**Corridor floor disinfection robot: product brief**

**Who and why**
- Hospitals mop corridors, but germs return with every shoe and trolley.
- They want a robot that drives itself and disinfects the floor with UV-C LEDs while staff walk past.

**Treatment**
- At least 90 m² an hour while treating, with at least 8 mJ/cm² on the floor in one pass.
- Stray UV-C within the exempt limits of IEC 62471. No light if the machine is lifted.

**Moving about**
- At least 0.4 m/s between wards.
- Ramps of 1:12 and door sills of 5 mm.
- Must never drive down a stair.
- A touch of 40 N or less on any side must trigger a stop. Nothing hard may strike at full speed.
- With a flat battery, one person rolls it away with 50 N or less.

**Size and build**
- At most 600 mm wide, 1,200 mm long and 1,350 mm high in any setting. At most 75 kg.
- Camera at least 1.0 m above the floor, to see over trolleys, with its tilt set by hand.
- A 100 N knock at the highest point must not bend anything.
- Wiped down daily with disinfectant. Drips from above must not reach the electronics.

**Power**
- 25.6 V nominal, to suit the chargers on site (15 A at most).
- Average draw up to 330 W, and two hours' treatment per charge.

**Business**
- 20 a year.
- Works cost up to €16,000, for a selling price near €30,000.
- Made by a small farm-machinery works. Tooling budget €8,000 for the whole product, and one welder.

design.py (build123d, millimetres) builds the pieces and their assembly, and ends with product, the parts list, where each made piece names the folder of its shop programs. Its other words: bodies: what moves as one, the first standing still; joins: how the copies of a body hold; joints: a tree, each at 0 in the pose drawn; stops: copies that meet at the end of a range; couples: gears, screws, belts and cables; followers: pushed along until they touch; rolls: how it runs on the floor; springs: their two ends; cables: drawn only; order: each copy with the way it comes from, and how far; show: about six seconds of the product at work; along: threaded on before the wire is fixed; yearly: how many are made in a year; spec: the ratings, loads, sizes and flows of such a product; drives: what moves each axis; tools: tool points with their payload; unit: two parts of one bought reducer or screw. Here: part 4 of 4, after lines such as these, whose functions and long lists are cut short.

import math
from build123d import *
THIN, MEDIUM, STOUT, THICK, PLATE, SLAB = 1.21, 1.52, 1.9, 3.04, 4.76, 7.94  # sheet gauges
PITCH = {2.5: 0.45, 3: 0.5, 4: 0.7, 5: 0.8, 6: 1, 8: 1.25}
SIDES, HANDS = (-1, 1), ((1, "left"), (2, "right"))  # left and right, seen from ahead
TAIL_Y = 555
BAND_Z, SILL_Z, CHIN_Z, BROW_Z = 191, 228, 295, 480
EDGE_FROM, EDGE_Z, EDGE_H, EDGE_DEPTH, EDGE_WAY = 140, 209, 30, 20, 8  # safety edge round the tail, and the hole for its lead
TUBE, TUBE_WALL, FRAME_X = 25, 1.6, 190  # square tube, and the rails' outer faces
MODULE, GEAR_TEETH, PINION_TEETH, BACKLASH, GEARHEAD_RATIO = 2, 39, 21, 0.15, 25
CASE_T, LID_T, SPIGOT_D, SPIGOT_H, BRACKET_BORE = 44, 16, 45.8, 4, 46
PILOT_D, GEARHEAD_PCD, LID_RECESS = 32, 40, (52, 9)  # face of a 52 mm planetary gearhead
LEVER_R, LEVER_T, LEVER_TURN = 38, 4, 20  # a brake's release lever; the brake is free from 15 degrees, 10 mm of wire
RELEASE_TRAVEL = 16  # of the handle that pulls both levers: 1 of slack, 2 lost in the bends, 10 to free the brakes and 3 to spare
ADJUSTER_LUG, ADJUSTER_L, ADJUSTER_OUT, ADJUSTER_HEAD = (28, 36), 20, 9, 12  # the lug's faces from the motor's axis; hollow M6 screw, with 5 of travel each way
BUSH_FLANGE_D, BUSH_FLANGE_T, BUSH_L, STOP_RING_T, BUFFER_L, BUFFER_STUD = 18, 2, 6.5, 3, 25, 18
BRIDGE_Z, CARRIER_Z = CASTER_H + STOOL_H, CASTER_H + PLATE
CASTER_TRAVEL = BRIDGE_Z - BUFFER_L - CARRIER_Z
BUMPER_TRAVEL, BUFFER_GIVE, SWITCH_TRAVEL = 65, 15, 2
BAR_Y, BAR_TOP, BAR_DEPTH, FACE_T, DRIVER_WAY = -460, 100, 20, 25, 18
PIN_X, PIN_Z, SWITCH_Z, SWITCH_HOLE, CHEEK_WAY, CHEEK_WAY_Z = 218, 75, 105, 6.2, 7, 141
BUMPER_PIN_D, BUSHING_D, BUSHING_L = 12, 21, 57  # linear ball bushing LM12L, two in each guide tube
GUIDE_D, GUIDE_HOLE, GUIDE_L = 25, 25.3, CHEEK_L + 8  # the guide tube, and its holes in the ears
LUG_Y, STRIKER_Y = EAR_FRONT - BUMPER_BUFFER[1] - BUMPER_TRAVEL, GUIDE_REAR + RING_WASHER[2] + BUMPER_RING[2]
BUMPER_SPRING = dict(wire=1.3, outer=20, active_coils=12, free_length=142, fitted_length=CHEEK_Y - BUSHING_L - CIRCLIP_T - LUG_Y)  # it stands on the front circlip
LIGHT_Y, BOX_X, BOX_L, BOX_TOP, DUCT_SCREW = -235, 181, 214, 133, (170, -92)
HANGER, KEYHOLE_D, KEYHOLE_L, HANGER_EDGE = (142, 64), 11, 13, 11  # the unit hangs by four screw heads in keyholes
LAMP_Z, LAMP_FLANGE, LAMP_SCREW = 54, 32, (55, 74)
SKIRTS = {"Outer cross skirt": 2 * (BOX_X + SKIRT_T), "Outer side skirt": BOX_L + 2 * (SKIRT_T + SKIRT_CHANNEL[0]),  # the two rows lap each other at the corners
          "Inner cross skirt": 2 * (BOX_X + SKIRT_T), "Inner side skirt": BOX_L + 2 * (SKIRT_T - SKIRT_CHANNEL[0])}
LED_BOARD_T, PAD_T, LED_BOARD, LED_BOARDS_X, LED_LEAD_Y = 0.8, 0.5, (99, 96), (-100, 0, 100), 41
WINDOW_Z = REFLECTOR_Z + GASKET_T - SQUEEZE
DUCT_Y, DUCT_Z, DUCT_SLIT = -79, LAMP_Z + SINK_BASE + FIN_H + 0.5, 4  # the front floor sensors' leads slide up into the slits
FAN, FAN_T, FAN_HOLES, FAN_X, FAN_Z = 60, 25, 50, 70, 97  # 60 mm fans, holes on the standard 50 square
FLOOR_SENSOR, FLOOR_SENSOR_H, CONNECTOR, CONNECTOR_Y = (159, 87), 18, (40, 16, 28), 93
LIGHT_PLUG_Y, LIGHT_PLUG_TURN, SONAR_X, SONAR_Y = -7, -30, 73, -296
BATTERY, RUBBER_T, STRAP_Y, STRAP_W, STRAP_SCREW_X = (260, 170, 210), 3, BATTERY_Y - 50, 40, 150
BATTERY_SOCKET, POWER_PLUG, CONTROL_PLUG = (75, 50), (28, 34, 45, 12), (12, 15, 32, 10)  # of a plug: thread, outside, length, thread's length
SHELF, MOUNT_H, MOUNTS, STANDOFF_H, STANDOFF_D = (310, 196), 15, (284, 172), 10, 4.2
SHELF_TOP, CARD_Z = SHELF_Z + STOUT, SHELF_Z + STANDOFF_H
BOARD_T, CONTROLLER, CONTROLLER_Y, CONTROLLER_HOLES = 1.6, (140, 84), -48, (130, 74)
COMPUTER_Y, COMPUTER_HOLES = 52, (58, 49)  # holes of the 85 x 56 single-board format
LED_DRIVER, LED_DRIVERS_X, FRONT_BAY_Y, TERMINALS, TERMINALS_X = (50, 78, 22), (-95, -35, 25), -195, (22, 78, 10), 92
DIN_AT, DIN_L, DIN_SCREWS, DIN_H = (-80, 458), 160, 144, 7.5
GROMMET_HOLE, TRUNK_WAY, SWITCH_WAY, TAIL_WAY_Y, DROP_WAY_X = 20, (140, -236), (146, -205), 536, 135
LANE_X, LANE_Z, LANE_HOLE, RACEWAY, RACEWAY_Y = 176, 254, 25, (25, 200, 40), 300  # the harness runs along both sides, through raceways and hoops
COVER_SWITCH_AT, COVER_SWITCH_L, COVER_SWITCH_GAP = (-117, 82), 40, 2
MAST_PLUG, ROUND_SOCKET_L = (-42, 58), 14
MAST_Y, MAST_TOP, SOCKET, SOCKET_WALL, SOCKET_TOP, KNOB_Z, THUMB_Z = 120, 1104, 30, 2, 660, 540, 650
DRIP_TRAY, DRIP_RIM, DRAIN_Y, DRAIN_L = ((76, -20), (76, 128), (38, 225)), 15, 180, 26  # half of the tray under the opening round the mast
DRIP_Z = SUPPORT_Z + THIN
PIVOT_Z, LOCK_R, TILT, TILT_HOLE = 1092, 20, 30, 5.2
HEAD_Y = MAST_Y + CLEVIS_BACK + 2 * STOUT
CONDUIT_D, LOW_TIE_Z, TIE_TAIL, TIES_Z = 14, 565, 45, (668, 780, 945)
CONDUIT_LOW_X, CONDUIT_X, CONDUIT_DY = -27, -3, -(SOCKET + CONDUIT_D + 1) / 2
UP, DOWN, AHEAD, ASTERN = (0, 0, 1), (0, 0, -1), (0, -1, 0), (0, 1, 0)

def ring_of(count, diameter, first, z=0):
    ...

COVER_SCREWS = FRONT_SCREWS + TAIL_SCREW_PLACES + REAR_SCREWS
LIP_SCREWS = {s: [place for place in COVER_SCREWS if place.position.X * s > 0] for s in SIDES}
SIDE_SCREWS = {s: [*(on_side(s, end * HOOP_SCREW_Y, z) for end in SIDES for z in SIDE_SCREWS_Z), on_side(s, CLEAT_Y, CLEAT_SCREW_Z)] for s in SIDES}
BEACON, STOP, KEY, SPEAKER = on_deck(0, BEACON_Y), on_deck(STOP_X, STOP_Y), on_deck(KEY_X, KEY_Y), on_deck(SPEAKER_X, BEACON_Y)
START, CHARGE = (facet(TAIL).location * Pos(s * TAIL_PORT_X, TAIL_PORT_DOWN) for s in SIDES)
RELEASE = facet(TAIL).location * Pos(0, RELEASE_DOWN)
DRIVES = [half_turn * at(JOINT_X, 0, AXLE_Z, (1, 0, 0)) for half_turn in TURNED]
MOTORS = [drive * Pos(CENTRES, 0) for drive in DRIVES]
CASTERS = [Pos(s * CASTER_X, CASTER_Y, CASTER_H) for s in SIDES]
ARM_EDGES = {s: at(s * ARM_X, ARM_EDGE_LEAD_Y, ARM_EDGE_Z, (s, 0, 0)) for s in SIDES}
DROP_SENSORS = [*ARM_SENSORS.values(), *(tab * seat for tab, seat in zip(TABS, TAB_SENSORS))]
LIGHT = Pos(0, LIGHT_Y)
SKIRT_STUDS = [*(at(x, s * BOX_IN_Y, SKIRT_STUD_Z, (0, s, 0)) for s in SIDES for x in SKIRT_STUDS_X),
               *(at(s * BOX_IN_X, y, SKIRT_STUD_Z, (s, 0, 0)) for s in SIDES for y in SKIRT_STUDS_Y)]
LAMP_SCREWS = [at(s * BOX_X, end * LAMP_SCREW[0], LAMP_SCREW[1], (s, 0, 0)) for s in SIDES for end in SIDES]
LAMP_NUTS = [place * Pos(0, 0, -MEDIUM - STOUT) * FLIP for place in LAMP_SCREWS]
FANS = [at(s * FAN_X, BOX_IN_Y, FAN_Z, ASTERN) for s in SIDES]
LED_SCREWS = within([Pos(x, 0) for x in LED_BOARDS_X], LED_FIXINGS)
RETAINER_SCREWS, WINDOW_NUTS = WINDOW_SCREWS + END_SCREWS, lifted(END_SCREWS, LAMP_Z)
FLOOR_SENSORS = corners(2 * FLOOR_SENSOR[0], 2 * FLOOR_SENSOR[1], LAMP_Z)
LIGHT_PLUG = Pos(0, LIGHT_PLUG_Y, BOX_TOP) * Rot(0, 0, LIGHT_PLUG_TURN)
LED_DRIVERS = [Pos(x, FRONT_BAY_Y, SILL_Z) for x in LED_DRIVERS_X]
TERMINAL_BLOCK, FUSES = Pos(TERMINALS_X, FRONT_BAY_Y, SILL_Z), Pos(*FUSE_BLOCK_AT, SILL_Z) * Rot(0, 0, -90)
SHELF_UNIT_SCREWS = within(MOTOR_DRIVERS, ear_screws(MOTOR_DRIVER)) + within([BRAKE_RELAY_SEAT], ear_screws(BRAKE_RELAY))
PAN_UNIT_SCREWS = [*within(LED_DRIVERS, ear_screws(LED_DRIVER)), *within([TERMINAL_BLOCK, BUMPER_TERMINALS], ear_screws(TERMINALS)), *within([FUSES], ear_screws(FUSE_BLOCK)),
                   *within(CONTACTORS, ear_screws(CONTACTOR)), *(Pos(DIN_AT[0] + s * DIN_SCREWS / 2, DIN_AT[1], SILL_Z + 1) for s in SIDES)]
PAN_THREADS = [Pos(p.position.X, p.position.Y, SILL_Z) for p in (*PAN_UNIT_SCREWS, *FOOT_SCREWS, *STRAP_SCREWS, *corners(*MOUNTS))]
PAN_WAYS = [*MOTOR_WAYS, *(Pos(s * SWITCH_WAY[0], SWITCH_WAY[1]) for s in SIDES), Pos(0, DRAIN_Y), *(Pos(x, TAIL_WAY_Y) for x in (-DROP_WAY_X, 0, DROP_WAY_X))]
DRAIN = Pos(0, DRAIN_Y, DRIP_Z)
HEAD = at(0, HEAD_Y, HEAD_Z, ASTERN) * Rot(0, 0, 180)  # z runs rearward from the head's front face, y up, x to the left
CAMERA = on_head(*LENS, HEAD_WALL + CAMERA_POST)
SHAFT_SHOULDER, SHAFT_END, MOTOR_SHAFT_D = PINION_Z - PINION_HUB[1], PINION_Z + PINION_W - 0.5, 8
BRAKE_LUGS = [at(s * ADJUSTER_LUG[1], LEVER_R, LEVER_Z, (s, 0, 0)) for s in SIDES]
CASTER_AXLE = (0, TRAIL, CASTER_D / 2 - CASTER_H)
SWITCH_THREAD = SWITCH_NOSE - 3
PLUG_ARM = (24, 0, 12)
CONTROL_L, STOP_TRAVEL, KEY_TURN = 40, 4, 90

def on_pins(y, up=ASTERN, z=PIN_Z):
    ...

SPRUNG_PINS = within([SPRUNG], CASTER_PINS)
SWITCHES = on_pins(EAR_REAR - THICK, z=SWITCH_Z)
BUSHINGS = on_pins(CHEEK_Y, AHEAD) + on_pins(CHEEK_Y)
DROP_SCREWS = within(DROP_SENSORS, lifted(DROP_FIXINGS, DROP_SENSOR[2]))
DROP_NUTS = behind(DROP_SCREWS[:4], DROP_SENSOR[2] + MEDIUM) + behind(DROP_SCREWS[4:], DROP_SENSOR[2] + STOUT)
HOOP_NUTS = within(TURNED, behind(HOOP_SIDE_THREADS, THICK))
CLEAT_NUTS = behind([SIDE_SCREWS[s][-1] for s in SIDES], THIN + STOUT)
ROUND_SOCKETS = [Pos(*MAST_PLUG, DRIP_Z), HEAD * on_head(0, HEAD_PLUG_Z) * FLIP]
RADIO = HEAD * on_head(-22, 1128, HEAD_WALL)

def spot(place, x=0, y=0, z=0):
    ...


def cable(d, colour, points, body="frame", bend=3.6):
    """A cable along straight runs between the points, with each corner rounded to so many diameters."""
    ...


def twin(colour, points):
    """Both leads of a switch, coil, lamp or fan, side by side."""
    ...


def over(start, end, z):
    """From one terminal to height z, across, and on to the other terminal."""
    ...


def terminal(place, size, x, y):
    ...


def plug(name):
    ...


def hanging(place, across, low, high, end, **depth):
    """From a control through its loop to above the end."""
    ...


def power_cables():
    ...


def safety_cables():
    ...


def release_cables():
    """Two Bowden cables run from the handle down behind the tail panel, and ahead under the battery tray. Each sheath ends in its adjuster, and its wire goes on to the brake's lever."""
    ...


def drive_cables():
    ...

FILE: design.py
def lamp_leads():
    """Inside the light unit. All of the lamp's leads end in its connector; from there two loops to the light plug let the lamp down."""
    lit = lambda points: [spot(LIGHT, *point) for point in points]
    end, top, loop_z = CONNECTOR[0] / 2, LAMP_Z + FLOOR_SENSOR_H, DUCT_Z + 7
    cables = []
    for x in LED_BOARDS_X:
        run = [(x, CONNECTOR_Y, LAMP_Z + 7), (math.copysign(end, x), CONNECTOR_Y, LAMP_Z + 7)] if x else [(0, CONNECTOR_Y - CONNECTOR[1] / 2, LAMP_Z + 9)]
        cables.append(cable(2.5, "white", lit([(x, LED_LEAD_Y, LAMP_Z - PAD_T), (x, LED_LEAD_Y, LAMP_Z + 23), *run])))
    for sensor in FLOOR_SENSORS:
        x, y, _ = sensor.position
        s, lane_y, z = math.copysign(1, x), *((y, top + 9) if y > 0 else (CONNECTOR_Y + 6, top + 14))
        run = [(x, y, top), (x, y, z), *[(x, lane_y, z)] * (y < 0), (s * 135, lane_y, z), (s * 112, lane_y, LAMP_Z + 3), (s * end, lane_y, LAMP_Z + 3)]
        cables.append(cable(2, "grey", lit(run)))
    for s, fan in zip(SIDES, FANS):
        pin = (3 * s, LIGHT_PLUG_Y - 2, BOX_TOP - 9)
        loop = [(*pin[:2], loop_z), (s * 85, pin[1] - 25, loop_z), (s * 85, 30, loop_z), (s * 8, 45, loop_z), (s * 8, CONNECTOR_Y, loop_z), (s * 8, CONNECTOR_Y, LAMP_Z + CONNECTOR[2])]
        cables.append(cable(3.5, "black", lit([pin, *loop])))
        pin, lead = spot(LIGHT, 3 * s, LIGHT_PLUG_Y + 3, BOX_TOP - 9), spot(LIGHT * fan, -s * (FAN / 2 - 12), -FAN / 2 + 4, -FAN_T)
        cables += twin("red", [*over(pin, lead, loop_z + 6)[:2], lead - Vector(0, 18, 0), lead])
    return cables


def light_cables():
    socket = LIGHT * LIGHT_PLUG
    trunk = [spot(socket, *PLUG_ARM), spot(socket, PLUG_ARM[0] + 30, 0, PLUG_ARM[2]), *over(Vector(*TRUNK_WAY, BOX_TOP + 22), terminal(TERMINAL_BLOCK, TERMINALS, 0, 28), 290)]
    cables = [cable(7, "black", trunk), *lamp_leads()]
    cables += [cable(4, "white", over(terminal(driver, LED_DRIVER, 0, -27), terminal(TERMINAL_BLOCK, TERMINALS, 0, 12 * k - 30), 286 - 6 * k)) for k, driver in enumerate(LED_DRIVERS)]
    cables += [cable(3, "grey", over(terminal(one, LED_DRIVER, -4, 27), terminal(other, LED_DRIVER, -14, 27), 270)) for one, other in zip(LED_DRIVERS, LED_DRIVERS[1:])]
    return cables + [cable(3, "grey", over(plug("dimming"), terminal(LED_DRIVERS[0], LED_DRIVER, -14, 27), 286)),
                     cable(5, "grey", over(plug("light"), terminal(TERMINAL_BLOCK, TERMINALS, 0, 10), 290))]


def signal_cables():
    computer = Pos(0, COMPUTER_Y, CARD_Z + BOARD_T)
    conduit = [(*MAST_PLUG, DRIP_Z + 4), (CONDUIT_LOW_X, MAST_Y + CONDUIT_DY, LOW_TIE_Z), *((CONDUIT_X, MAST_Y + CONDUIT_DY, z) for z in TIES_Z[:2]),
               (6, MAST_Y + CONDUIT_DY - 2, 865), (CONDUIT_X, MAST_Y + CONDUIT_DY, TIES_Z[2])]
    in_head = [cable(2.5, "black", [spot(ROUND_SOCKETS[1], x, 0, -ROUND_SOCKET_L), spot(ROUND_SOCKETS[1], x, 0, -28), (end.X, HEAD_Y + 28, end.Z), end], "head")
               for x, end in ((2, spot(HEAD * CAMERA, z=BOARD_T + 4)), (-2, spot(RADIO, z=4)))]
    return [
        cable(3, "grey", over(plug("computer"), spot(computer, 0, 24.5, 8), 284)),
        cable(3, "grey", over(Vector(SONAR_X, SONAR_Y, SILL_Z - STOUT), plug("sonar"), 298)),
        *twin("orange", hanging(BEACON, (-18, 15, 0), 330, 400, plug("beacon"), depth=0)),
        *twin("white", hanging(SPEAKER, (-25, 15, 0), 335, 390, plug("speaker"), depth=THIN + 20)),
        cable(5, "black", over(spot(ROUND_SOCKETS[0], z=-ROUND_SOCKET_L), spot(computer, 44, -1, 15), 335)),
        {"d": CONDUIT_D, "finish": "black rubber", "through": [*(["frame", list(p), list(UP)] for p in conduit),
                                                                ["head", list(spot(ROUND_SOCKETS[1], z=4)), list(ASTERN)]]},
        *in_head,
    ]


DRAIN_HOSE = cable(11, "white", [spot(DRAIN, z=-DRAIN_L), (0, DRAIN_Y, BAND_Z)])


# ---------------------------------------------------------------- product

GREEN, WHITE, FRAME_GREY, BLACK = "#0fae90 paint", "#eeeae2 paint", "#3a3a41 paint", "#232326 paint"
DC01, S235, SHEET_ALUMINIUM = "steel DC01", "mild steel S235", "aluminium 5052-H32"
GEARMOTOR = "brushless motor 24 V 60 W 3000 rpm with 25:1 planetary gearbox, 0.15 N m spring brake with release lever, and 500 ppr encoder"
CASTER, FAN_UNIT, LIMIT_SWITCH = "swivel castor 75 x 25, double ball race, 60 kg", "axial fan 60 x 25 with brushless motor, 12 V 4 W", "plunger limit switch M6, 24 V 1 A, closed while pressed"
STOP_UNIT, KEY_UNIT, BEACON_UNIT = "emergency stop switch 22 mm, 40 mm head, 2 NC, 24 V 3 A", "key switch 22 mm, 24 V 3 A", "amber LED beacon lamp 12 V 3 W"
RELEASE_UNIT = "latching pull handle 22 mm for two Bowden cables, 16 mm stroke, with NC switch 24 V 1 A"

MADE = {
    (S235, FRAME_GREY): ["Rail", "Cross tube", "Drive bracket", "Cheek", "Guide tube", "Hanger plate", "Caster bridge", "Caster stool"],
    (DC01, FRAME_GREY): ["Pan", "Battery tray", "Cleat", "Sensor tab"],
    (DC01, GREEN): ["Front cover", "Rear deck"],
    (DC01, WHITE): ["Left side", "Right side"],
    (S235, GREEN): ["Mast", "Mast socket", "Mast foot", "Mast gusset"],
    (DC01, BLACK): ["Left bumper arm", "Right bumper arm", "Bumper bar", "Hoop", "Tail panel", "Drip tray"],
    (S235, BLACK): ["Bumper lug", "Striker plate", "Mast support"],
    (DC01, "#5c5b4e paint"): ["Head clevis", "Head bracket", "Tilt plate"],
    (DC01, "zinc steel"): ["Battery strap", "Hair guard", "Switch bracket", "Screw plate"],
    (S235, "zinc steel"): ["Caster carrier"],
    (SHEET_ALUMINIUM, BLACK): ["Light box"],
    (SHEET_ALUMINIUM, "aluminium"): ["Lamp plate", "Air duct", "Window retainer", "Electronics plate"],
    ("aluminium 6061-T6", "aluminium"): ["Gear case", "Case lid", "Hub"],
    ("aluminium 6063-T6", "aluminium"): ["Heat sink"],
    ("alloy steel 42CrMo4", "steel"): ["Axle"],
    ("case-hardening steel 16MnCr5", "steel"): ["Gear", "Pinion"],
    ("hardened shaft steel", "steel"): ["Bumper pin"],
    ("stainless steel 303", "stainless steel"): ["Caster pin"],
    ("stainless steel 304", "stainless steel"): ["Bumper spring", "Caster spring"],
    ("acetal (POM)", "white plastic"): ["Bush"],
    ("PTFE", "white plastic"): ["Reflector"],
    ("TPU", "#2f43b8 plastic"): ["Tyre"],
    ("rubber EPDM", "black rubber"): ["Battery pad", "Stop ring", "Bumper ring", "Deck seal"],
    ("foam", "black rubber"): ["Strap pad", "Bumper face"],
    ("foam", "grey rubber"): ["Window gasket"],  # soft closed-cell silicone sponge, which stands the light and the heat
    ("silicone", "grey rubber"): ["Thermal pad"],
    ("PA12", "#cfcdc0 plastic"): ["Head shell", "Head lid"],
    ("PA12", "black plastic"): ["Mast insert"],
    ("FR4", "green plastic"): ["Controller board"],
    ("FR4", "white plastic"): ["LED board"],
}
STANDARD = {
    "ISO7380 M2.5x6": ["Computer screw"], "ISO7380 M3x6": ["Controller screw", "LED board screw"], "ISO7380 M3x8": ["Sensor screw"], "ISO7380 M3x16": ["Drop sensor screw"], "ISO7380 M3x20": ["Window screw"],
    "ISO7380 M4x8": ["Sink screw", "Strap screw", "Plate screw", "Driver screw", "Unit screw", "Hoop screw", "Side screw", "Cover screw", "Head screw", "Lamp screw", "Bracket screw"],
    "ISO7380 M4x10": ["Beacon screw"], "ISO7380 M4x16": ["Filter screw"], "ISO7380 M5x10": ["Hanger screw"], "ISO7380 M5x12": ["Pinion screw"], "ISO7380 M5x16": ["Support screw"], "ISO7380 M5x40": ["Tilt bolt"],
    "ISO7380 M6x16": ["Caster screw", "Wheel bolt"], "ISO7380 M6x12": ["Caster pin screw", "Bumper pin screw"], "ISO7380 M8x20": ["Case bolt"],
    "ISO4762 M5x8": ["Duct screw"], "ISO4762 M5x16": ["Gearhead screw"], "ISO4762 M5x25": ["Lid screw"], "ISO4762 M6x12": ["Foot bolt"],
    "TAPPING 2.2x6.5": ["Camera screw"], "TAPPING 2.9x9.5": ["Head lid screw"], "TAPPING 4.8x13": ["Fan screw"],
    "CLINCH M3": ["Drop sensor nut", "Window nut"], "CLINCH M4": ["Lip nut", "Lamp nut", "Filter nut", "Bracket nut", "Beacon nut", "Driver nut", "Pan nut", "Cleat nut", "Hoop nut"], "CLINCH M5": ["Duct nut", "Hanger nut", "Support nut"],
    "ISO7040 M5": ["Tilt nut"], "ISO7040 M6": ["Caster nut", "Buffer nut"], "ISO4035 M6": ["Switch nut", "Adjuster nut"], "STUD M4x8": ["Skirt stud"], "ISO4032 M4": ["Skirt nut"], "GLAND M16": ["Cable gland"],
    "ISO4035 M8x1": ["Sensor nut"],  # with its fine thread it is sold as ISO 8675
    "STANDOFF M3x10": ["Controller standoff"], "STANDOFF M2.5x10": ["Computer standoff"], "INSERT M4x6": ["Head insert"], "ISO2338 4x16": ["Dowel"], "DIN6799 8": ["Pin clip"],
    "BEARING 6004": ["Bearing inner ring", "Bearing outer ring"],
}
IN_VIEW = ("Hanger screw", "Cover screw", "Side screw", "Beacon screw", "Duct screw", "Tilt bolt", "Head screw", "Wheel bolt")


def unit(name, finish, grams, *threads, **more):
    return {"bought": name, "finish": finish, "grams": grams, "threads": list(threads), **more}


def thread(male, d, start, end, pitch=None, place=Location()):
    return {"male": male, "d": d, "pitch": pitch or PITCH[d], "from": list(spot(place, z=start)), "to": list(spot(place, z=end))}


PANEL_THREAD, PLUG_THREAD = thread(True, 22, 0, -12, 1), thread(True, CONTROL_PLUG[0], -CONTROL_L, -CONTROL_L - CONTROL_PLUG[3], 1)
UNITS = {
    "Gearhead": unit(GEARMOTOR, "steel", 520, *(thread(False, 5, 0, -12, place=p) for p in ring_of(4, GEARHEAD_PCD, 45, -LID_T))),
    "Gearhead shaft": unit(GEARMOTOR, "steel", 260, thread(False, 5, SHAFT_END, SHAFT_END - 12.5)),
    "Motor stator": unit(GEARMOTOR, "black paint", 520), "Motor rotor": unit(GEARMOTOR, "steel", 200),
    "Motor brake": unit(GEARMOTOR, "zinc steel", 300, *(thread(False, 6, 0, ADJUSTER_LUG[0] - ADJUSTER_LUG[1], place=lug) for lug in BRAKE_LUGS)),
    "Brake lever": unit(GEARMOTOR, "zinc steel", 28), "Motor encoder": unit(GEARMOTOR, "black plastic", 40),
    "Cable adjuster": unit("Bowden cable adjuster M6 x 20 for a 5 mm sheath", "zinc steel", 6, thread(True, 6, 0, -ADJUSTER_L)),
    "Shaft seal": unit("radial shaft seal 20 x 35 x 10 NBR", "black rubber", 10, material="rubber NBR"),
    "Spacer ring": unit("spacer ring 20 x 26 x 2", "steel", 3),
    "Gear key": unit("parallel key DIN 6885 A 6 x 6 x 14", "steel", 4), "Wheel key": unit("parallel key DIN 6885 A 5 x 5 x 20", "steel", 4),
    "Pinion key": unit("parallel key DIN 6885 A 4 x 4 x 18", "steel", 2),
    "Wheel washer": unit("washer DIN 440 6.6 x 22", "zinc steel", 5), "Pinion washer": unit("washer DIN 9021 5.3 x 15", "zinc steel", 1.5),
    "Pin washer": unit("washer ISO 7092 10.5 x 18", "zinc steel", 3),
    "Caster plate": unit(CASTER, "zinc steel", 130), "Caster fork": unit(CASTER, "zinc steel", 150), "Caster wheel": unit(CASTER, "grey plastic", 110),
    "Buffer": unit("rubber buffer 20 x 25 with M6 x 18 stud", "black rubber", 16, thread(True, 6, 0, -BUFFER_STUD), material="rubber NR"),
    "Bumper buffer": unit("rubber buffer 25 x 40 with M6 x 18 stud, 43 N/mm", "black rubber", 32, thread(True, 6, 0, -BUFFER_STUD), material="rubber NR"),
    "Ring washer": unit("hardened thrust washer AS 1226, 12 x 26 x 1", "steel", 3),
    "Ball bushing": unit("long linear ball bushing LM12LUU, sealed", "steel", 80),
    "Circlip": unit("internal circlip DIN 472 21 x 1", "blackened steel", 1, material="spring steel", flexible=True),
    "Arm edge": unit("pressure-sensitive safety edge 25 x 15, self-adhesive, 24 V 10 mA", "black rubber", 80, material="rubber EPDM"),
    "Drop sensor": unit("photoelectric sensor with background suppression, range set from 20 to 300 mm, closed while it sees the floor, 12 V 25 mA", "black plastic", 20),
    "Safety edge": unit("pressure-sensitive safety edge 30 x 20, self-adhesive, 24 V 10 mA", "black rubber", 380, material="rubber EPDM"),
    "Limit switch": unit(LIMIT_SWITCH, "stainless steel", 14, thread(True, 6, 0, SWITCH_THREAD)), "Switch plunger": unit(LIMIT_SWITCH, "stainless steel", 1),
    "Window": unit("fused silica pane 318 x 116 x 3", "clear", 243, material="glass"),
    "Floor sensor": unit("reflective floor sensor M8 with set range, closed while it sees the floor, 12 V 20 mA", "stainless steel", 12, thread(True, 8, 0, -12, 1)),
    "Cover switch": unit("inductive proximity switch M8 x 40, range 4 mm, 12 V 10 mA", "stainless steel", 15, thread(True, 8, 0, -COVER_SWITCH_L, 1)),
    "Ultrasonic sensor": unit("ultrasonic distance sensor 180 kHz, 5 V 30 mA", "#77777f plastic", 40, *(thread(False, 3, 0, -8, place=Pos(0, s * 8)) for s in SIDES)),
    "Fan frame": unit(FAN_UNIT, "black plastic", 45, material="PBT-GF30"), "Fan impeller": unit(FAN_UNIT, "black plastic", 25),
    "Light plug": unit("angled 19-pole panel connector M16, 60 V 3 A", "black plastic", 35, thread(True, 16, 0, -9, 1.5)),
    "Lamp connector": unit("keyed 16-pole latching connector on an adhesive mount, 60 V 3 A", "black plastic", 14),
    "Air filter": unit("washable foam air filter in a grille frame, 310 x 58", "black plastic", 70),
    "Lock nut": unit("lock nut M16 x 1.5", "black plastic", 2, thread(False, 16, 0, 4, 1.5)),
    **{name: unit(f"antistatic strip brush in aluminium holder, {length:g} long", "black plastic", round(length / 4))
       for name, length in SKIRTS.items()},
    "Battery": unit("LiFePO4 battery pack 25.6 V 40 Ah with BMS protection and thermistor, carrying handle and touch-proof socket", "#2c3e55 plastic", 9800,
                    thread(True, POWER_PLUG[0], 0, POWER_PLUG[3], 1.5, Pos(*BATTERY_SOCKET, BATTERY[2]))),
    "Battery plug": unit("keyed 2-pole power plug M28, 60 V 50 A", "black plastic", 70, thread(False, POWER_PLUG[0], 0, POWER_PLUG[3], 1.5)),
    "Control plug": unit("keyed 4-pole power plug M12, 60 V 16 A", "black plastic", 12, thread(False, CONTROL_PLUG[0], 0, CONTROL_PLUG[3], 1)),
    "Raceway": unit("slotted wiring duct 25 x 40, self-adhesive, 200 long", "grey plastic", 50),
    "Cable clip": unit("self-adhesive clip for a 5 mm sheath", "black plastic", 1),
    "Drain": unit("bulkhead hose tail M12 for an 8 mm hose", "white plastic", 3, thread(True, 12, 0, -8, 1)),
    **{name: unit(f"cable grommet for a {hole} hole", "black rubber", hole / 10, material="rubber EPDM")
       for name, hole in (("Grommet", GROMMET_HOLE), ("Cheek grommet", CHEEK_WAY), ("Hoop grommet", LANE_HOLE))},
    "Lead sleeve": unit("silicone cable sleeve 6 x 4, 10 long", "white rubber", 1, material="silicone"),
    "Rubber mount": unit("rubber mount 15 x 15, M4 male and female", "black rubber", 7, thread(True, 4, 0, -10), thread(False, 4, MOUNT_H, MOUNT_H - 8)),
    "Computer": unit("single-board computer 85 x 56, 5 V 8 W, with cooler", "#1f6b3a plastic", 70),
    "Motor driver": unit("brushless motor driver 24 V 10 A with brake output and encoder input, RS-485", "blue paint", 180),
    "Brake relay": unit("safety contact module: two force-guided relays in series, 2 paths of 24 V 3 A with varistors, mirror contact, coils 12 V 1.5 W", "yellow plastic", 90),
    "LED driver": unit("constant-current LED driver 24 V in, 1.2 A at 20 to 54 V out, off while its dimming input is open", "aluminium", 140),
    "Terminal block": unit("terminal block 19-way, 60 V 6 A", "grey plastic", 50),
    "Fuse block": unit("fuse block 32 V with 40 A main fuse, 8 blade fuses on two buses and a negative bus", "black plastic", 220),
    "Contactor": unit("DC contactor 24 V 50 A, coil 12 V 2 W with suppressor and mirror contact", "black plastic", 140),
    "DIN rail": unit("DIN rail 35 x 7.5, 160 long", "zinc steel", 53),
    "End stop": unit("DIN rail end stop with screw clip", "grey plastic", 12),
    "Safety relay": unit("configurable safety relay with expansion module, 12 V 5 W, 28 inputs, 8 safety and 4 signal outputs, monitored or automatic reset for each, DIN rail clip", "yellow plastic", 370),
    "Charging diode": unit("blocking diode module 40 V 20 A, DIN rail clip", "grey plastic", 90),
    "Converter": unit("DC-DC converter 24 V in, 12 V 4 A and 5 V 4 A out, remote on, DIN rail clip", "grey plastic", 300),
    "Round socket": unit("8-pole panel connector M12 with conduit plug, 30 V 2 A", "black plastic", 14, thread(True, 12, 0, -ROUND_SOCKET_L, 1)),
    "Socket nut": unit("ring nut M12 x 1", "stainless steel", 2, thread(False, 12, 0, 3, 1)),
    "Beacon base": unit(BEACON_UNIT, "#2b1a16 plastic", 110), "Beacon lens": unit(BEACON_UNIT, "#f08a0c plastic", 45),
    "Stop switch": unit(STOP_UNIT, "black plastic", 30, PANEL_THREAD, PLUG_THREAD), "Stop cap": unit(STOP_UNIT, "#dc2f4c plastic", 12),
    "Key switch": unit(KEY_UNIT, "chrome", 40, PANEL_THREAD, PLUG_THREAD), "Key": unit(KEY_UNIT, "#a6cc6e plastic", 12),
    "Start button": unit("start and reset push button 22 mm, 24 V 3 A", "blue plastic", 25, PANEL_THREAD, PLUG_THREAD),
    "Charging socket": unit("touch-proof charging socket 22 mm, two poles and an inhibit contact, 30 V 15 A", "black plastic", 30, PANEL_THREAD, PLUG_THREAD),
    "Release body": unit(RELEASE_UNIT, "black plastic", 45, PANEL_THREAD), "Release handle": unit(RELEASE_UNIT, "#f2c21b plastic", 30),
    "Panel nut": unit("panel nut M22 x 1", "black plastic", 2, thread(False, 22, 0, 4, 1)),
    "Speaker": unit("waterproof loudspeaker 70 mm, 45 ohm 2 W, with sealing adhesive ring", "black paint", 60),
    "Thumb nut": unit("weld nut DIN 928 M5", GREEN, 2, thread(False, 5, 0, 4.2), material=S235),
    "Knob nut": unit("weld nut DIN 928 M8", GREEN, 7, thread(False, 8, 0, 6.5), material=S235),
    "Clamp knob": unit("star knob 22 with M8 stud", "black plastic", 12, thread(True, 8, 9, (TUBE - SOCKET) / 2)),
    "Thumb screw": unit("knurled thumb screw M5", "black plastic", 4, thread(True, 5, 6.5, (TUBE - SOCKET) / 2)),
    "Tilt lever": unit("adjustable clamping lever 45 with M5 x 40 stud", "black plastic", 25, thread(True, 5, 0, -40)),
    "Lever nut": unit("weld nut DIN 928 M5", "#5c5b4e paint", 2, thread(False, 5, 0, 4.2), material=S235),
    "Camera": unit("USB camera module 30 x 30 with wide lens, 5 V 1 W", "black plastic", 18),
    "Radio": unit("USB radio module 2.4 GHz with adhesive pad, 5 V 1 W", "black plastic", 6),
    "Socket tie": unit("cable tie 4.8 x 200", "black plastic", 1, material="PA6", flexible=True),
    "Mast tie": unit("cable tie 4.8 x 160", "black plastic", 1, material="PA6", flexible=True),
}


def named(piece, first, last=None):
    return [f"{piece}-{k}" for k in range(first, (last or first) + 1)]


def share(n, *pieces):
    """The copies that belong to side n (1 or 2); a piece that comes several times a side is given with that number."""
    return [copy for piece in pieces for name, count in [piece if isinstance(piece, tuple) else (piece, 1)] for copy in named(name, (n - 1) * count + 1, n * count)]


def put(what, way=UP, travel=40):
    return {"put": [what] if isinstance(what, str) else what, "from": list(way), "travel": travel}


def along(place, sign=1):
    return list((spot(place, z=sign) - place.position))


def drop_nuts(sensor):
    return named("Drop sensor nut", 2 * sensor - 1, 2 * sensor)


def each(piece, places, first=1, sign=1, travel=15):
    """Steps that bring each copy along its own axis; copies that come the same way share a step."""
    ways = {}
    for k, place in enumerate(places, first):
        ways.setdefault(tuple(round(v, 6) for v in along(place, sign)), []).append(f"{piece}-{k}")
    return [put(names, way, travel) for way, names in ways.items()]


def group(name, *steps):
    return {"group": name, "steps": [{"put": [steps[0]] if isinstance(steps[0], str) else steps[0]}, *steps[1:]]}


def drive_steps(n):
    out, inward = (SIDES[n - 1], 0, 0), (-SIDES[n - 1], 0, 0)
    bearing = lambda k: [f"Bearing {ring} ring-{2 * n - 2 + k}" for ring in ("inner", "outer")]
    return [
        group(f"axle {n}", f"Axle-{n}", put(f"Gear key-{n}", (0, SIDES[n - 1], 0), 10), put(f"Gear-{n}", inward), put(f"Spacer ring-{n}", inward, 20), put(bearing(1), inward, 20)),
        group(f"gearmotor {n}", f"Case lid-{n}", put(share(n, "Gearhead", "Gearhead shaft", "Motor stator", "Motor rotor", "Motor brake", "Brake lever", "Motor encoder"), inward, 45),
              put(share(n, ("Gearhead screw", 4)), out, 30), put(f"Pinion key-{n}", spot(MOTORS[n - 1], 1) - MOTORS[n - 1].position, 10),
              put(f"Pinion-{n}", out), put(f"Pinion washer-{n}", out, 10), put(f"Pinion screw-{n}", out, 15),
              group(f"adjuster {n}", f"Cable adjuster-{n}", put(f"Adjuster nut-{n}", AHEAD, 20)), put(f"@adjuster {n}", ASTERN, 20)),
        group(f"drive {n}", f"Gear case-{n}", put(bearing(2), inward), put(share(n, ("Dowel", 2)), inward, 15), put(f"@axle {n}", inward, 90), put(f"Shaft seal-{n}", out, 50),
              put(f"@gearmotor {n}", inward), put(share(n, ("Lid screw", 4)), inward, 30)),
        {"put": [f"@drive {n}"], "path": [[45 * inward[0], 0, 0], [0, 0, -120]]},
        put(share(n, ("Case bolt", 4)), out, 25),
    ]


def wheel_steps(n):
    out = (SIDES[n - 1], 0, 0)
    return [put(f"Hair guard-{n}", out), put(f"Wheel key-{n}", (0, SIDES[n - 1], 0), 10), group(f"wheel {n}", f"Hub-{n}", {"put": [f"Tyre-{n}"], "in_place": "poured"}),
            put(f"@wheel {n}", out), put(f"Wheel washer-{n}", out), put(f"Wheel bolt-{n}", out)]


LEFT, RIGHT = (-1, 0, 0), (1, 0, 0)
DECK_UP, DECK_DOWN, TAIL_OUT, TAIL_IN = along(BEACON), along(BEACON, -1), along(START), along(START, -1)
LIP_NUTS = len(COVER_SCREWS) // 2
CASTER_PARTS = ("Caster plate", "Caster fork", "Caster wheel")
PLATE_INSERTS = [copy for piece in ("Controller standoff", "Computer standoff") for copy in named(piece, 1, 4)] + named("Driver nut", 1, len(SHELF_UNIT_SCREWS))
OVER_GUIDE = [[0, 0, 10], [0, -56, 0], [0, 0, -140]]
DIN_MODULES = ["End stop-1", "Safety relay-1", "Converter-1", "Charging diode-1", "End stop-2"]
SKIRT_WAYS = (("Inner side", (LEFT, RIGHT)), ("Inner cross", (AHEAD, ASTERN)), ("Outer cross", (AHEAD, ASTERN)), ("Outer side", (LEFT, RIGHT)))
ORDER = [
    # the frame is welded in a jig, then coated
    {"put": ["Rail-1"]}, put(named("Cross tube", 1, 4)), put("Rail-2", RIGHT),
    put(["Drive bracket-1", "Cheek-1"], LEFT), put(["Drive bracket-2", "Cheek-2"], RIGHT), put(named("Guide tube", 1, 2), AHEAD, GUIDE_L + 5),
    put(named("Hanger plate", 1, 2), DOWN), put("Battery tray-1", DOWN),
    *(step for n in (1, 2) for step in (group(f"tab {n}", f"Sensor tab-{n}", put(drop_nuts(n + 2), along(DROP_NUTS[-1]), 8)), put(f"@tab {n}", ASTERN))),
    group("bridge", "Caster bridge-1", put("Caster stool-1", DOWN), put("Caster stool-2")), put("@bridge", DOWN),
    group("pan", "Pan-1", put(named("Pan nut", 1, len(PAN_THREADS)), DOWN, 10)), put("@pan", UP, 60),
    *(step for n in (1, 2) for step in (group(f"cleat {n}", f"Cleat-{n}", put(f"Cleat nut-{n}", along(CLEAT_NUTS[n - 1]), 8)), put(f"@cleat {n}"))),
    # guides
    put(named("Bush", 1, 2), DOWN, 15), {"put": named("Bush", 3, 4), "path": OVER_GUIDE}, *each("Ball bushing", BUSHINGS, travel=BUSHING_L + 10), *each("Circlip", BUSHINGS),
    put(named("Bumper buffer", 1, 2), AHEAD, 20), put("Buffer-1", DOWN, 20), put(named("Buffer nut", 1, 2), ASTERN, 20), {"put": ["Buffer nut-3"], "path": [[0, 0, 17], [-80, 0, 0]]},
    put(named("Grommet", 1, len(PAN_WAYS)), UP, 15), {"put": ["Cable gland-1"], "path": [[0, 0, -15], [-60, 0, 0], [0, 0, -100]]}, put("Lock nut-2"), put("Cheek grommet-1", LEFT, 15), put("Cheek grommet-2", RIGHT, 15),
    put(named("Cable clip", 1, 4), DOWN, 15), put(named("Raceway", 1, 2)),
    put("Ultrasonic sensor-1", DOWN), put(named("Sensor screw", 1, 2)), {"put": named("Drop sensor", 3, 4), "path": [[0, 2, 0], [0, 20, -90]]}, *each("Drop sensor screw", DROP_SCREWS[4:], 5, travel=18),
    *drive_steps(1), *drive_steps(2),
    # light unit
    group("lamp plate", "Lamp plate-1", *each("Lamp nut", LAMP_NUTS, travel=8), put(named("Window nut", 1, 2), UP, 8)),
    group("lamp", "Heat sink-1", put(named("Lead sleeve", 1, 3), UP, 55), put(named("Thermal pad", 1, 3), DOWN), put(named("LED board", 1, 3), DOWN), put(named("LED board screw", 1, len(LED_SCREWS)), DOWN),
          put("@lamp plate", DOWN), put(named("Sink screw", 1, 4), DOWN), put("Reflector-1", DOWN), put("Window gasket-1", DOWN), put("Window-1", DOWN), put("Window gasket-2", DOWN),
          put("Window retainer-1", DOWN), put(named("Window screw", 1, len(RETAINER_SCREWS)), DOWN), put(named("Floor sensor", 1, 4)), put(named("Sensor nut", 1, 4), DOWN), put("Lamp connector-1")),
    group("duct", "Air duct-1", put(named("Duct nut", 1, 2), DOWN, 10)),
    group("light unit", "Light box-1", put(named("Hanger nut", 1, 4), DOWN, 8), put(named("Filter nut", 1, 2), ASTERN, 8), *each("Skirt stud", SKIRT_STUDS, sign=-1), put("Light plug-1"), put("Lock nut-1", DOWN),
          *(put(share(n, "Fan frame", "Fan impeller"), AHEAD) for n in (1, 2)), put(named("Fan screw", 1, 8), ASTERN), put("@duct", DOWN, 110), put(named("Screw plate", 1, 2)), put(named("Duct screw", 1, 2)),
          # the lamp comes wired; it is plugged to the loops from the light plug while it lies under the box, and then goes up
          put("@lamp", DOWN, 80), *each("Lamp screw", LAMP_SCREWS),
          *(put(f"{skirt} skirt-{n}", way, 15) for skirt, ways in SKIRT_WAYS for n, way in enumerate(ways, 1)), *each("Skirt nut", SKIRT_STUDS),
          put("Air filter-1", AHEAD), put(named("Filter screw", 1, 2), AHEAD), put(named("Hanger screw", 1, 4))),
    {"put": ["@light unit"], "path": [[0, -KEYHOLE_L, 0], [0, 0, -120]]},
    # bumper
    *(put(share(n, "Limit switch", "Switch plunger"), AHEAD, 15) for n in (1, 2)), put(named("Switch nut", 1, 2), ASTERN, 15),
    group("left arm", "Left bumper arm-1", put(drop_nuts(1), LEFT, 8)), group("right arm", "Right bumper arm-1", put(drop_nuts(2), RIGHT, 8)),
    group("bumper", "Bumper bar-1", put("@left arm", LEFT, 50), put("@right arm", RIGHT, 50), put(named("Bumper lug", 1, 2), ASTERN, 260),
          *each("Drop sensor", DROP_SENSORS[:2], travel=50), *each("Drop sensor screw", DROP_SCREWS[:4], travel=18), put(named("Cable clip", 5, 8), DOWN, 15),
          put(named("Bumper pin", 1, 2), ASTERN, 260), put(named("Bumper pin screw", 1, 2), AHEAD, 100), put(named("Bumper spring", 1, 2), ASTERN, 260), put("Bumper face-1", AHEAD),
          *each("Arm edge", ARM_EDGES.values())),
    put("@bumper", AHEAD, 260), put(named("Ring washer", 1, 2), ASTERN, 15), put(named("Bumper ring", 1, 2), ASTERN, 15), put(named("Striker plate", 1, 2), ASTERN, 15), put(named("Bumper pin screw", 3, 4), ASTERN, 20),
    # wheels and casters
    *wheel_steps(1), *wheel_steps(2),
    put(share(1, *CASTER_PARTS), DOWN), put(named("Caster screw", 1, 4), DOWN, 18), {"put": named("Caster nut", 1, 4), "path": [[0, 0, 12], [100, 0, 0]]},
    group("sprung caster", "Caster carrier-1", put(named("Caster pin", 1, 2)), put(named("Caster pin screw", 1, 2), DOWN), put(share(2, *CASTER_PARTS), DOWN),
          put(named("Caster screw", 5, 8), DOWN, 18), put(named("Caster nut", 5, 8)), put(named("Caster spring", 1, 2), UP, 85)),
    put("@sprung caster", DOWN, 90), {"put": named("Stop ring", 1, 2), "path": OVER_GUIDE}, {"put": named("Pin washer", 1, 2), "path": OVER_GUIDE}, {"put": named("Pin clip", 1, 2), "path": OVER_GUIDE[1:]},
    put("Safety edge-1", ASTERN, TAIL_Y - EDGE_FROM + 10),
    # electrics
    put(named("Battery pad", 1, 2), UP, 170), put("Battery-1", UP, 170), group("strap", "Battery strap-1", put("Strap pad-1", DOWN, 70)), put("@strap", UP, 70), put(named("Strap screw", 1, 4)), put("Battery plug-1"),
    put("DIN rail-1"), put(named("Unit screw", len(PAN_UNIT_SCREWS) - 1, len(PAN_UNIT_SCREWS))),
    *(put(module, RIGHT, DIN_L) for module in DIN_MODULES),
    put([*named("LED driver", 1, 3), *named("Terminal block", 1, 2), "Fuse block-1", *named("Contactor", 1, 3), *named("Rubber mount", 1, 4)]), put(named("Unit screw", 1, len(PAN_UNIT_SCREWS) - 2)),

    group("electronics", "Electronics plate-1", put(PLATE_INSERTS, DOWN, 15), put(named("Grommet", len(PAN_WAYS) + 1, len(PAN_WAYS) + 2), UP, 15),
          put(["Controller board-1", "Computer-1", *named("Motor driver", 1, 2), "Brake relay-1"]),
          put(named("Controller screw", 1, 4) + named("Computer screw", 1, 4) + named("Driver screw", 1, len(SHELF_UNIT_SCREWS)))),
    put("@electronics"), put(named("Plate screw", 1, 4)),
    # hoops and mast socket
    group("front hoop", "Hoop-1", *each("Hoop nut", HOOP_NUTS[:4]), put(named("Support nut", 1, 2), DOWN, 15), put(named("Hoop grommet", 1, 2), AHEAD, 15)),
    group("rear hoop", "Hoop-2", *each("Hoop nut", HOOP_NUTS[4:], 5), put(named("Support nut", 3, 4) + named("Bracket nut", 1, 2), DOWN, 15), put(named("Hoop grommet", 3, 4), ASTERN, 15)),
    put("@front hoop", UP, 120), put("@rear hoop", UP, 120), put(named("Hoop screw", 1, 8), UP, 215),
    group("cover switch", "Cover switch-1", put("Sensor nut-5"), put("Switch bracket-1", DOWN), put("Sensor nut-6", DOWN)), put("@cover switch"), put(named("Bracket screw", 1, 2)),
    group("drip tray", "Drip tray-1", put("Drain-1"), put("Socket nut-3", DOWN)),
    put("Mast support-1"), put("@drip tray"), put(named("Support screw", 1, 4)), put("Round socket-1"), put("Socket nut-1", DOWN, 20),
    group("socket", "Mast foot-1", put("Mast socket-1"), put("Mast gusset-1", LEFT), put("Mast gusset-2", RIGHT), put("Knob nut-1", AHEAD), put("Thumb nut-1", RIGHT)), put("@socket"), put(named("Foot bolt", 1, 4)),
    # covers
    *(step for n, name, out in ((0, "Left side", LEFT), (1, "Right side", RIGHT)) for step in (
        group(name, f"{name}-1", *each("Lip nut", LIP_SCREWS[SIDES[n]], 1 + n * LIP_NUTS, -1, 6)), put(f"@{name}", out, 110))),
    *each("Side screw", SIDE_SCREWS[-1] + SIDE_SCREWS[1]),
    group("front cover", "Front cover-1", put(named("Beacon nut", 1, 3), DECK_DOWN, 10), put(["Beacon base-1", "Beacon lens-1"], DECK_UP), put(named("Beacon screw", 1, 3), DECK_UP),
          put(["Stop switch-1", "Stop cap-1"], DECK_UP, 55), put("Panel nut-1", DECK_DOWN, 55), put("Control plug-1", DECK_DOWN), put("Speaker-1", DECK_DOWN)),
    {"put": ["@front cover"], "path": [[0, -4, 4], [0, 0, 64], [0, -200, 0]]},
    group("tail", "Tail panel-1", put(["Start button-1", "Charging socket-1"], TAIL_OUT, 55), put(["Release body-1", "Release handle-1"], TAIL_OUT, 55),
          put(named("Panel nut", 3, 5), TAIL_IN, 55), put(named("Control plug", 3, 4), TAIL_IN)), put("@tail", TAIL_OUT, 90),
    group("rear deck", "Rear deck-1", put(named("Deck seal", 1, 2), DECK_UP), put(["Key switch-1", "Key-1"], DECK_UP, 55), put("Panel nut-2", DECK_DOWN, 55), put("Control plug-2", DECK_DOWN)), put("@rear deck", UP, 240),
    *each("Cover screw", COVER_SCREWS),
    # mast and head
    put("Mast-1", UP, 240), put("Clamp knob-1", AHEAD, 15), put("Thumb screw-1", RIGHT, 15), put("Mast insert-1", UP, 50),
    group("bracket", "Head clevis-1", put("Head bracket-1", ASTERN)),
    group("head", "Head shell-1", put(named("Head insert", 1, 2), AHEAD, 10), put("Round socket-2", AHEAD, 15), put("Socket nut-2", ASTERN), put(["Camera-1", "Radio-1"], ASTERN, 50),
          put(named("Camera screw", 1, 4), ASTERN), put("Head lid-1", ASTERN), put(named("Head lid screw", 1, 2), ASTERN), put("@bracket", AHEAD), put(named("Head screw", 1, 2), AHEAD)),
    put("@head", ASTERN, 50), group("tilt plate", "Tilt plate-1", put("Lever nut-1", RIGHT)), put("@tilt plate", RIGHT),
    put("Tilt bolt-1", LEFT), put("Tilt nut-1", RIGHT, 15), put("Tilt lever-1", LEFT),
    {"put": ["Socket tie-1", *named("Mast tie", 1, 3)], "in_place": "tied"},
]


def joined(kind, one, others):
    return [[other, one, kind] for other in others]


JOINS = [
    # MIG fillet and stitch welds; the weld nuts are projection-welded
    *(join for rail in named("Rail", 1, 2) for join in joined("weld", rail, [*named("Cross tube", 1, 4), "Caster bridge-1", "Pan-1"])),
    *([f"{piece}-{n}", f"Rail-{n}", "weld"] for n in (1, 2) for piece in ("Drive bracket", "Cheek")), *([f"{piece}-{n}", f"Cheek-{n}", "weld"] for n in (1, 2) for piece in ("Hanger plate", "Guide tube")),
    *joined("weld", "Cross tube-4", named("Sensor tab", 1, 2)),
    *joined("weld", "Battery tray-1", named("Cross tube", 2, 3)), *joined("weld", "Caster bridge-1", named("Caster stool", 1, 2)), *joined("weld", "Pan-1", named("Cleat", 1, 2)),
    *joined("weld", "Left bumper arm-1", ["Bumper bar-1", "Bumper lug-1"]), *joined("weld", "Right bumper arm-1", ["Bumper bar-1", "Bumper lug-2"]),
    *joined("weld", "Mast socket-1", ["Mast foot-1", "Knob nut-1", "Thumb nut-1", *named("Mast gusset", 1, 2)]), *joined("weld", "Mast foot-1", named("Mast gusset", 1, 2)), ["Head bracket-1", "Head clevis-1", "weld"],
    ["Lever nut-1", "Tilt plate-1", "weld"],
    *(join for n in (1, 2) for join in (
        *joined("press", f"Gear case-{n}", share(n, ("Dowel", 2), "Shaft seal")),
        *joined("press", f"Axle-{n}", share(n, ("Bearing inner ring", 2))),
        [f"Wheel bolt-{n}", f"Axle-{n}", "glue"], [f"Pinion screw-{n}", f"Gearhead shaft-{n}", "glue"],  # screwed in with thread locker, and the keys carry the torque
        [f"Tyre-{n}", f"Hub-{n}", "overmould"])),
    *joined("snap", "Caster bridge-1", named("Bush", 1, 2)), *joined("snap", "Caster stool-2", named("Bush", 3, 4)),
    *([f"Circlip-{k}", f"Guide tube-{n}", "snap"] for n in (1, 2) for k in (n, n + 2)),
    *joined("press", "Left side-1", named("Lip nut", 1, LIP_NUTS)), *joined("press", "Right side-1", named("Lip nut", LIP_NUTS + 1, 2 * LIP_NUTS)),
    *joined("press", "Pan-1", named("Pan nut", 1, len(PAN_THREADS))), *([f"Cleat nut-{n}", f"Cleat-{n}", "press"] for n in (1, 2)),
    *(join for n, seat in enumerate(("Left bumper arm-1", "Right bumper arm-1", *named("Sensor tab", 1, 2)), 1) for join in joined("press", seat, drop_nuts(n))),
    *(join for n in (1, 2) for join in joined("press", f"Hoop-{n}", share(n, ("Hoop nut", 4), ("Support nut", 2)))), *joined("press", "Hoop-2", named("Bracket nut", 1, 2)),
    *joined("press", "Front cover-1", named("Beacon nut", 1, 3)), *joined("press", "Lamp plate-1", named("Lamp nut", 1, 4) + named("Window nut", 1, 2)),
    *joined("press", "Light box-1", named("Hanger nut", 1, 4) + named("Filter nut", 1, 2) + named("Skirt stud", 1, len(SKIRT_STUDS))), *joined("press", "Air duct-1", named("Duct nut", 1, 2)),
    *joined("press", "Electronics plate-1", PLATE_INSERTS),
    *joined("press", "Head shell-1", named("Head insert", 1, 2)),  # knurled inserts, melted in with a hot tip
    *joined("press", "Heat sink-1", named("Lead sleeve", 1, 3)),
    *joined("clamp", "DIN rail-1", DIN_MODULES),  # the modules grip with a sprung foot, and come off upward when it is pulled back
    # self-adhesive backs; the window is also clamped between its two gaskets
    ["Window-1", "Window gasket-1", "glue"], ["Bumper face-1", "Bumper bar-1", "glue"], ["Speaker-1", "Front cover-1", "glue"], *joined("glue", "Rear deck-1", named("Deck seal", 1, 2)), ["Radio-1", "Head shell-1", "glue"],
    *joined("glue", "Battery tray-1", named("Battery pad", 1, 2) + named("Cable clip", 1, 4)), ["Strap pad-1", "Battery strap-1", "glue"],
    *joined("glue", "Pan-1", [*named("Raceway", 1, 2), "Safety edge-1"]), ["Lamp connector-1", "Lamp plate-1", "glue"],
    *joined("glue", "Left bumper arm-1", ["Arm edge-1", *named("Cable clip", 5, 6)]), *joined("glue", "Right bumper arm-1", ["Arm edge-2", *named("Cable clip", 7, 8)]),
    ["Socket tie-1", "Mast socket-1", "tie"], *joined("tie", "Mast-1", named("Mast tie", 1, 3)),
]


def joint(name, kind, on, place, axis, **more):
    return {"name": name, "type": kind, "on": on, "moves": name, "at": list(place.position), "axis": list(axis), **more}


def stop(name, value, *between):
    return {"joint": name, "at": value, "between": list(between)}


WHEEL_RPM, RATED_TORQUE, PEAK_TORQUE = 64, 7, 10  # 3000 rpm and 0.19 N m of the motor, through 46.4:1 at 80%; the driver limits the peak

product = {
    "name": "UV-C LED floor disinfection robot",
    "yearly": 20,
    "pieces": {
        **{name: {"folder": name.lower().replace(" ", "_"), "material": material, "finish": finish} for (material, finish), names in MADE.items() for name in names},
        **{name: {"bought": size, **({"finish": "stainless steel"} if name in IN_VIEW else {})} for size, names in STANDARD.items() for name in names},
        **UNITS,
    },
    "bodies": {
        "frame": ["Rail-1"],
        **{f"{hand} wheel": share(n, "Axle", "Gear", "Gear key", "Wheel key", "Spacer ring", ("Bearing inner ring", 2), "Hair guard", "Hub", "Tyre", "Wheel washer", "Wheel bolt") for n, hand in HANDS},
        **{f"{hand} pinion": share(n, "Gearhead shaft", "Pinion", "Pinion key", "Pinion washer", "Pinion screw") for n, hand in HANDS},
        **{f"{hand} {body}": share(n, piece) for n, hand in HANDS
           for body, piece in (("rotor", "Motor rotor"), ("brake lever", "Brake lever"), ("swivel", "Caster fork"), ("caster wheel", "Caster wheel"), ("plunger", "Switch plunger"), ("fan", "Fan impeller"))},
        "caster lift": ["Caster carrier-1", "Caster plate-2", *named("Caster screw", 5, 8), *named("Caster nut", 5, 8), *named("Caster pin", 1, 2),
                        *named("Caster pin screw", 1, 2), *named("Pin clip", 1, 2), *named("Pin washer", 1, 2), *named("Stop ring", 1, 2)],
        "bumper": ["Bumper bar-1", "Left bumper arm-1", "Right bumper arm-1", "Bumper face-1", *named("Bumper lug", 1, 2), *named("Bumper pin", 1, 2), *named("Striker plate", 1, 2),
                   *named("Bumper pin screw", 1, 4), *named("Ring washer", 1, 2), *named("Bumper ring", 1, 2), *named("Arm edge", 1, 2), *named("Drop sensor", 1, 2), *named("Drop sensor screw", 1, 4), *named("Drop sensor nut", 1, 4), *named("Cable clip", 5, 8)],
        "head": ["Head clevis-1", "Head bracket-1", "Head shell-1", "Head lid-1", "Camera-1", "Radio-1", "Round socket-2", "Socket nut-2", *named("Head insert", 1, 2), *named("Head screw", 1, 2),
                 *named("Head lid screw", 1, 2), *named("Camera screw", 1, 4)],
        "stop button": ["Stop cap-1"],
        "key": ["Key-1"],
        "release": ["Release handle-1"],
    },
    "joins": JOINS,
    "joints": [
        *(joint(f"{hand} {name}", "hinge", "frame", places[n - 1], RIGHT) for name, places in (("wheel", DRIVES), ("pinion", MOTORS), ("rotor", MOTORS)) for n, hand in HANDS),
        *(joint(f"{hand} brake lever", "hinge", "frame", MOTORS[n - 1], RIGHT, range=[-LEVER_TURN, 0]) for n, hand in HANDS),
        joint("caster lift", "slide", "frame", CASTERS[1], UP, range=[0, CASTER_TRAVEL]),
        *(joint(f"{hand} swivel", "hinge", on, CASTERS[n - 1], UP) for (n, hand), on in zip(HANDS, ("frame", "caster lift"))),
        *(joint(f"{hand} caster wheel", "hinge", f"{hand} swivel", CASTERS[n - 1] * Pos(*CASTER_AXLE), RIGHT) for n, hand in HANDS),
        joint("bumper", "slide", "frame", Pos(0, BAR_Y, PIN_Z), ASTERN, range=[0, BUMPER_TRAVEL]),
        *(joint(f"{hand} plunger", "slide", "frame", SWITCHES[n - 1], ASTERN, range=[0, SWITCH_TRAVEL]) for n, hand in HANDS),
        *(joint(f"{hand} fan", "hinge", "frame", LIGHT * FANS[n - 1], ASTERN) for n, hand in HANDS),
        joint("head", "hinge", "frame", Pos(0, MAST_Y, PIVOT_Z), RIGHT, range=[0, TILT], holds_by=["Head clevis-1", "Mast-1"]),
        joint("stop button", "slide", "frame", STOP, DECK_DOWN, range=[0, STOP_TRAVEL], holds_by=["Stop cap-1", "Stop switch-1"]),
        joint("key", "hinge", "frame", KEY, DECK_UP, range=[0, KEY_TURN], holds_by=["Key-1", "Key switch-1"]),
        joint("release", "slide", "frame", RELEASE, TAIL_OUT, range=[0, RELEASE_TRAVEL], holds_by=["Release handle-1", "Release body-1"]),
    ],
    "stops": [
        stop("bumper", 0, "Ring washer-1", "Guide tube-1"), stop("bumper", BUMPER_TRAVEL, "Bumper lug-1", "Bumper buffer-1"),
        stop("caster lift", 0, "Stop ring-1", "Bush-3"), stop("caster lift", CASTER_TRAVEL, "Caster carrier-1", "Buffer-1"),
        *(stop("head", angle, "Head clevis-1", "Tilt lever-1") for angle in (0, TILT)),
        *(stop("stop button", value, "Stop cap-1", "Stop switch-1") for value in (0, STOP_TRAVEL)),
        *(stop("key", angle, "Key-1", "Key switch-1") for angle in (0, KEY_TURN)),
        *(stop("release", value, "Release handle-1", "Release body-1") for value in (0, RELEASE_TRAVEL)),
    ],
    "couples": [couple for n, hand in HANDS for couple in (
        {"follows": f"{hand} pinion", "drive": f"{hand} wheel", "ratio": -GEAR_TEETH / PINION_TEETH, "between": share(n, "Pinion", "Gear")},
        {"follows": f"{hand} rotor", "drive": f"{hand} pinion", "ratio": GEARHEAD_RATIO, "between": share(n, "Motor rotor", "Gearhead shaft"), "unit": True},
        {"follows": f"{hand} brake lever", "drive": "release", "ratio": -LEVER_TURN / RELEASE_TRAVEL, "cable": True})],
    "followers": [{"joint": f"{hand} plunger", "between": share(n, "Switch plunger", "Striker plate"), "toward": 1} for n, hand in HANDS],
    "springs": [
        *({"copy": f"Bumper spring-{n}", "from": ["bumper", list(place.position)], "to": ["frame", list(spot(place, z=BUMPER_SPRING["fitted_length"]))]} for n, place in enumerate(on_pins(LUG_Y), 1)),
        *({"copy": f"Caster spring-{n}", "from": ["caster lift", list(spot(place, z=CARRIER_Z))], "to": ["frame", list(spot(place, z=BRIDGE_Z - BUSH_FLANGE_T))]} for n, place in enumerate(SPRUNG_PINS, 1)),
    ],
    "drives": [
        *({"joint": f"{hand} wheel", "by": share(n, "Motor stator", "Motor rotor"), "rated": RATED_TORQUE, "peak": PEAK_TORQUE, "speed": 6 * WHEEL_RPM, "brake": True} for n, hand in HANDS),
        *({"joint": f"{hand} fan", "by": share(n, "Fan frame", "Fan impeller"), "rated": 0.003, "peak": 0.005, "speed": 6 * 6000} for n, hand in HANDS),
    ],
    "tools": [{"on": "Window-1", "at": [0, LIGHT_Y, WINDOW_Z], "payload_kg": 0}],
    "rolls": {"along": list(AHEAD), "wheels": [[f"{hand} {name}", f"{piece}-{n}"] for name, piece in (("wheel", "Tyre"), ("caster wheel", "Caster wheel")) for n, hand in HANDS]},
    # Rails and what hangs on them. Power runs along the right side, signals along the left.
    #   25.6 V, 40 A: battery -> its plug -> main fuse in the fuse block (10 mm2).
    #   Charging, 15 A, on two cores of 2.5 mm2: the socket's plus -> blocking diode -> 20 A fuse -> battery plus, so its contacts are dead; its minus -> negative bus.
    #   25.6 V switched, 40 A: fuse block -> contactor 1 -> contactor 2 -> second bus of the fuse block -> two motor drivers (10 A fuses), by two-core cables.
    #   25.6 V for the lamp, 10 A fuse: second bus -> contactor 3 -> the three LED drivers, one after the other.
    #   12 V 4 A and 5 V 4 A: converter, on the first bus (5 A), turned on by the key. 12 V goes to the safety relay with its sensors and coils and to the controller board (2.5 A in all), 5 V to the computer.
    #   1.2 A constant current at about 48 V, three times: LED driver -> terminal block 1 -> light cable -> light plug -> lamp connector -> LED board, whose thermistor returns the same way.
    # Each motor has a phase and an encoder cable to its driver; the controller commands the drivers by RS-485.
    # Each brake: its driver's brake output -> two contacts in series in the brake relay -> coil. When they open, the brake closes, whatever the coasting motor feeds back into its driver.
    # Safety relay, 24 of its 28 inputs: stop button 2, bumper switches 2, safety edges 3, drop sensors 4, floor sensors 4, cover switch, release switch, charging inhibit, start button,
    #   the controller's pulse, mirror contacts 4. The bumper's switches, edges and drop sensors reach it through terminal block 2 and a 12-core cable.
    #   5 of its 8 safety outputs: three contactor coils, and the brake relay's two. 3 of its 4 signal outputs, to the controller: drives live, lamp live, bumped.
    # Stop channel, with monitored reset: it drops all three contactors and the brake relay when any of these opens: stop button, a bumper switch, a safety edge (either arm or the tail),
    #   cover switch, release switch, charging inhibit, a drop sensor (set to 60 mm beyond the floor; a 1:12 crest with a 5 mm sill reads 44), or one of the lamp's rear floor sensors (50 mm).
    #   It closes again only when all these are closed and the start button is pressed and let go. No input can be bridged:
    #   after a stop the release handle is pulled, the robot is rolled clear by hand (36 N), and the handle is let back.
    # Lamp channel, with automatic reset: contactor 3 alone drops while a front floor sensor is open (set to 8 mm beyond the floor: lifted, on a sill or a crest) or the controller's pulse is missing.
    #   It closes again by itself 0.5 s after both are back, if the stop channel is closed. The controller sees "lamp live" and treats the missed stretch again.
    # From 0.5 m/s the robot goes 25 mm while relays and brakes act, and stops on its brakes (7 N m a wheel, with 17 kg for the rotors) within 82 mm in all, or 117 down a 1:12 ramp;
    #   the casters stay down. The front drop sensors look 420 ahead of the axle.
    # The controller holds it to 0.1 m/s when it treats or backs, when the ultrasonic sensor reports an obstacle, and at nose and tail in a turn. It then stops in 6 mm (9 on the ramp),
    #   within the safety edges' give; the rear drop sensors look 70 or more behind the casters.
    # The controller switches fans, beacon and speaker, dims the LED drivers, and stops its pulse while a thermistor is too hot.
    # Camera and radio reach the computer through the mast conduit and its two round sockets.
    "cables": power_cables() + safety_cables() + drive_cables() + release_cables() + light_cables() + signal_cables() + [DRAIN_HOSE],
    "order": ORDER,
    "show": [
        {"move": {"key": KEY_TURN, "head": 20}, "seconds": 0.8},
        {"light": True, "seconds": 0.3},
        {"move": {"roll": 500, "left fan": 3600, "right fan": 3600}, "seconds": 2.5, "steady": True},
        {"move": {"roll": 500 + BUMPER_TRAVEL, "bumper": BUMPER_TRAVEL}, "seconds": 0.4},
        {"light": False, "seconds": 0.2},
        {"move": {"release": RELEASE_TRAVEL}, "seconds": 0.3},
        {"move": {"roll": 500, "bumper": 0, "head": 0}, "seconds": 0.5},
        {"move": {"release": 0}, "seconds": 0.3},
        {"move": {"roll": 250, "left swivel": 180, "right swivel": 180}, "seconds": 1.2},
    ],
    "spec": {"size": [510, 1060, 1170], "grams": 60000, "volts": 25.6, "watts": 330, "run_hours": 2},
}
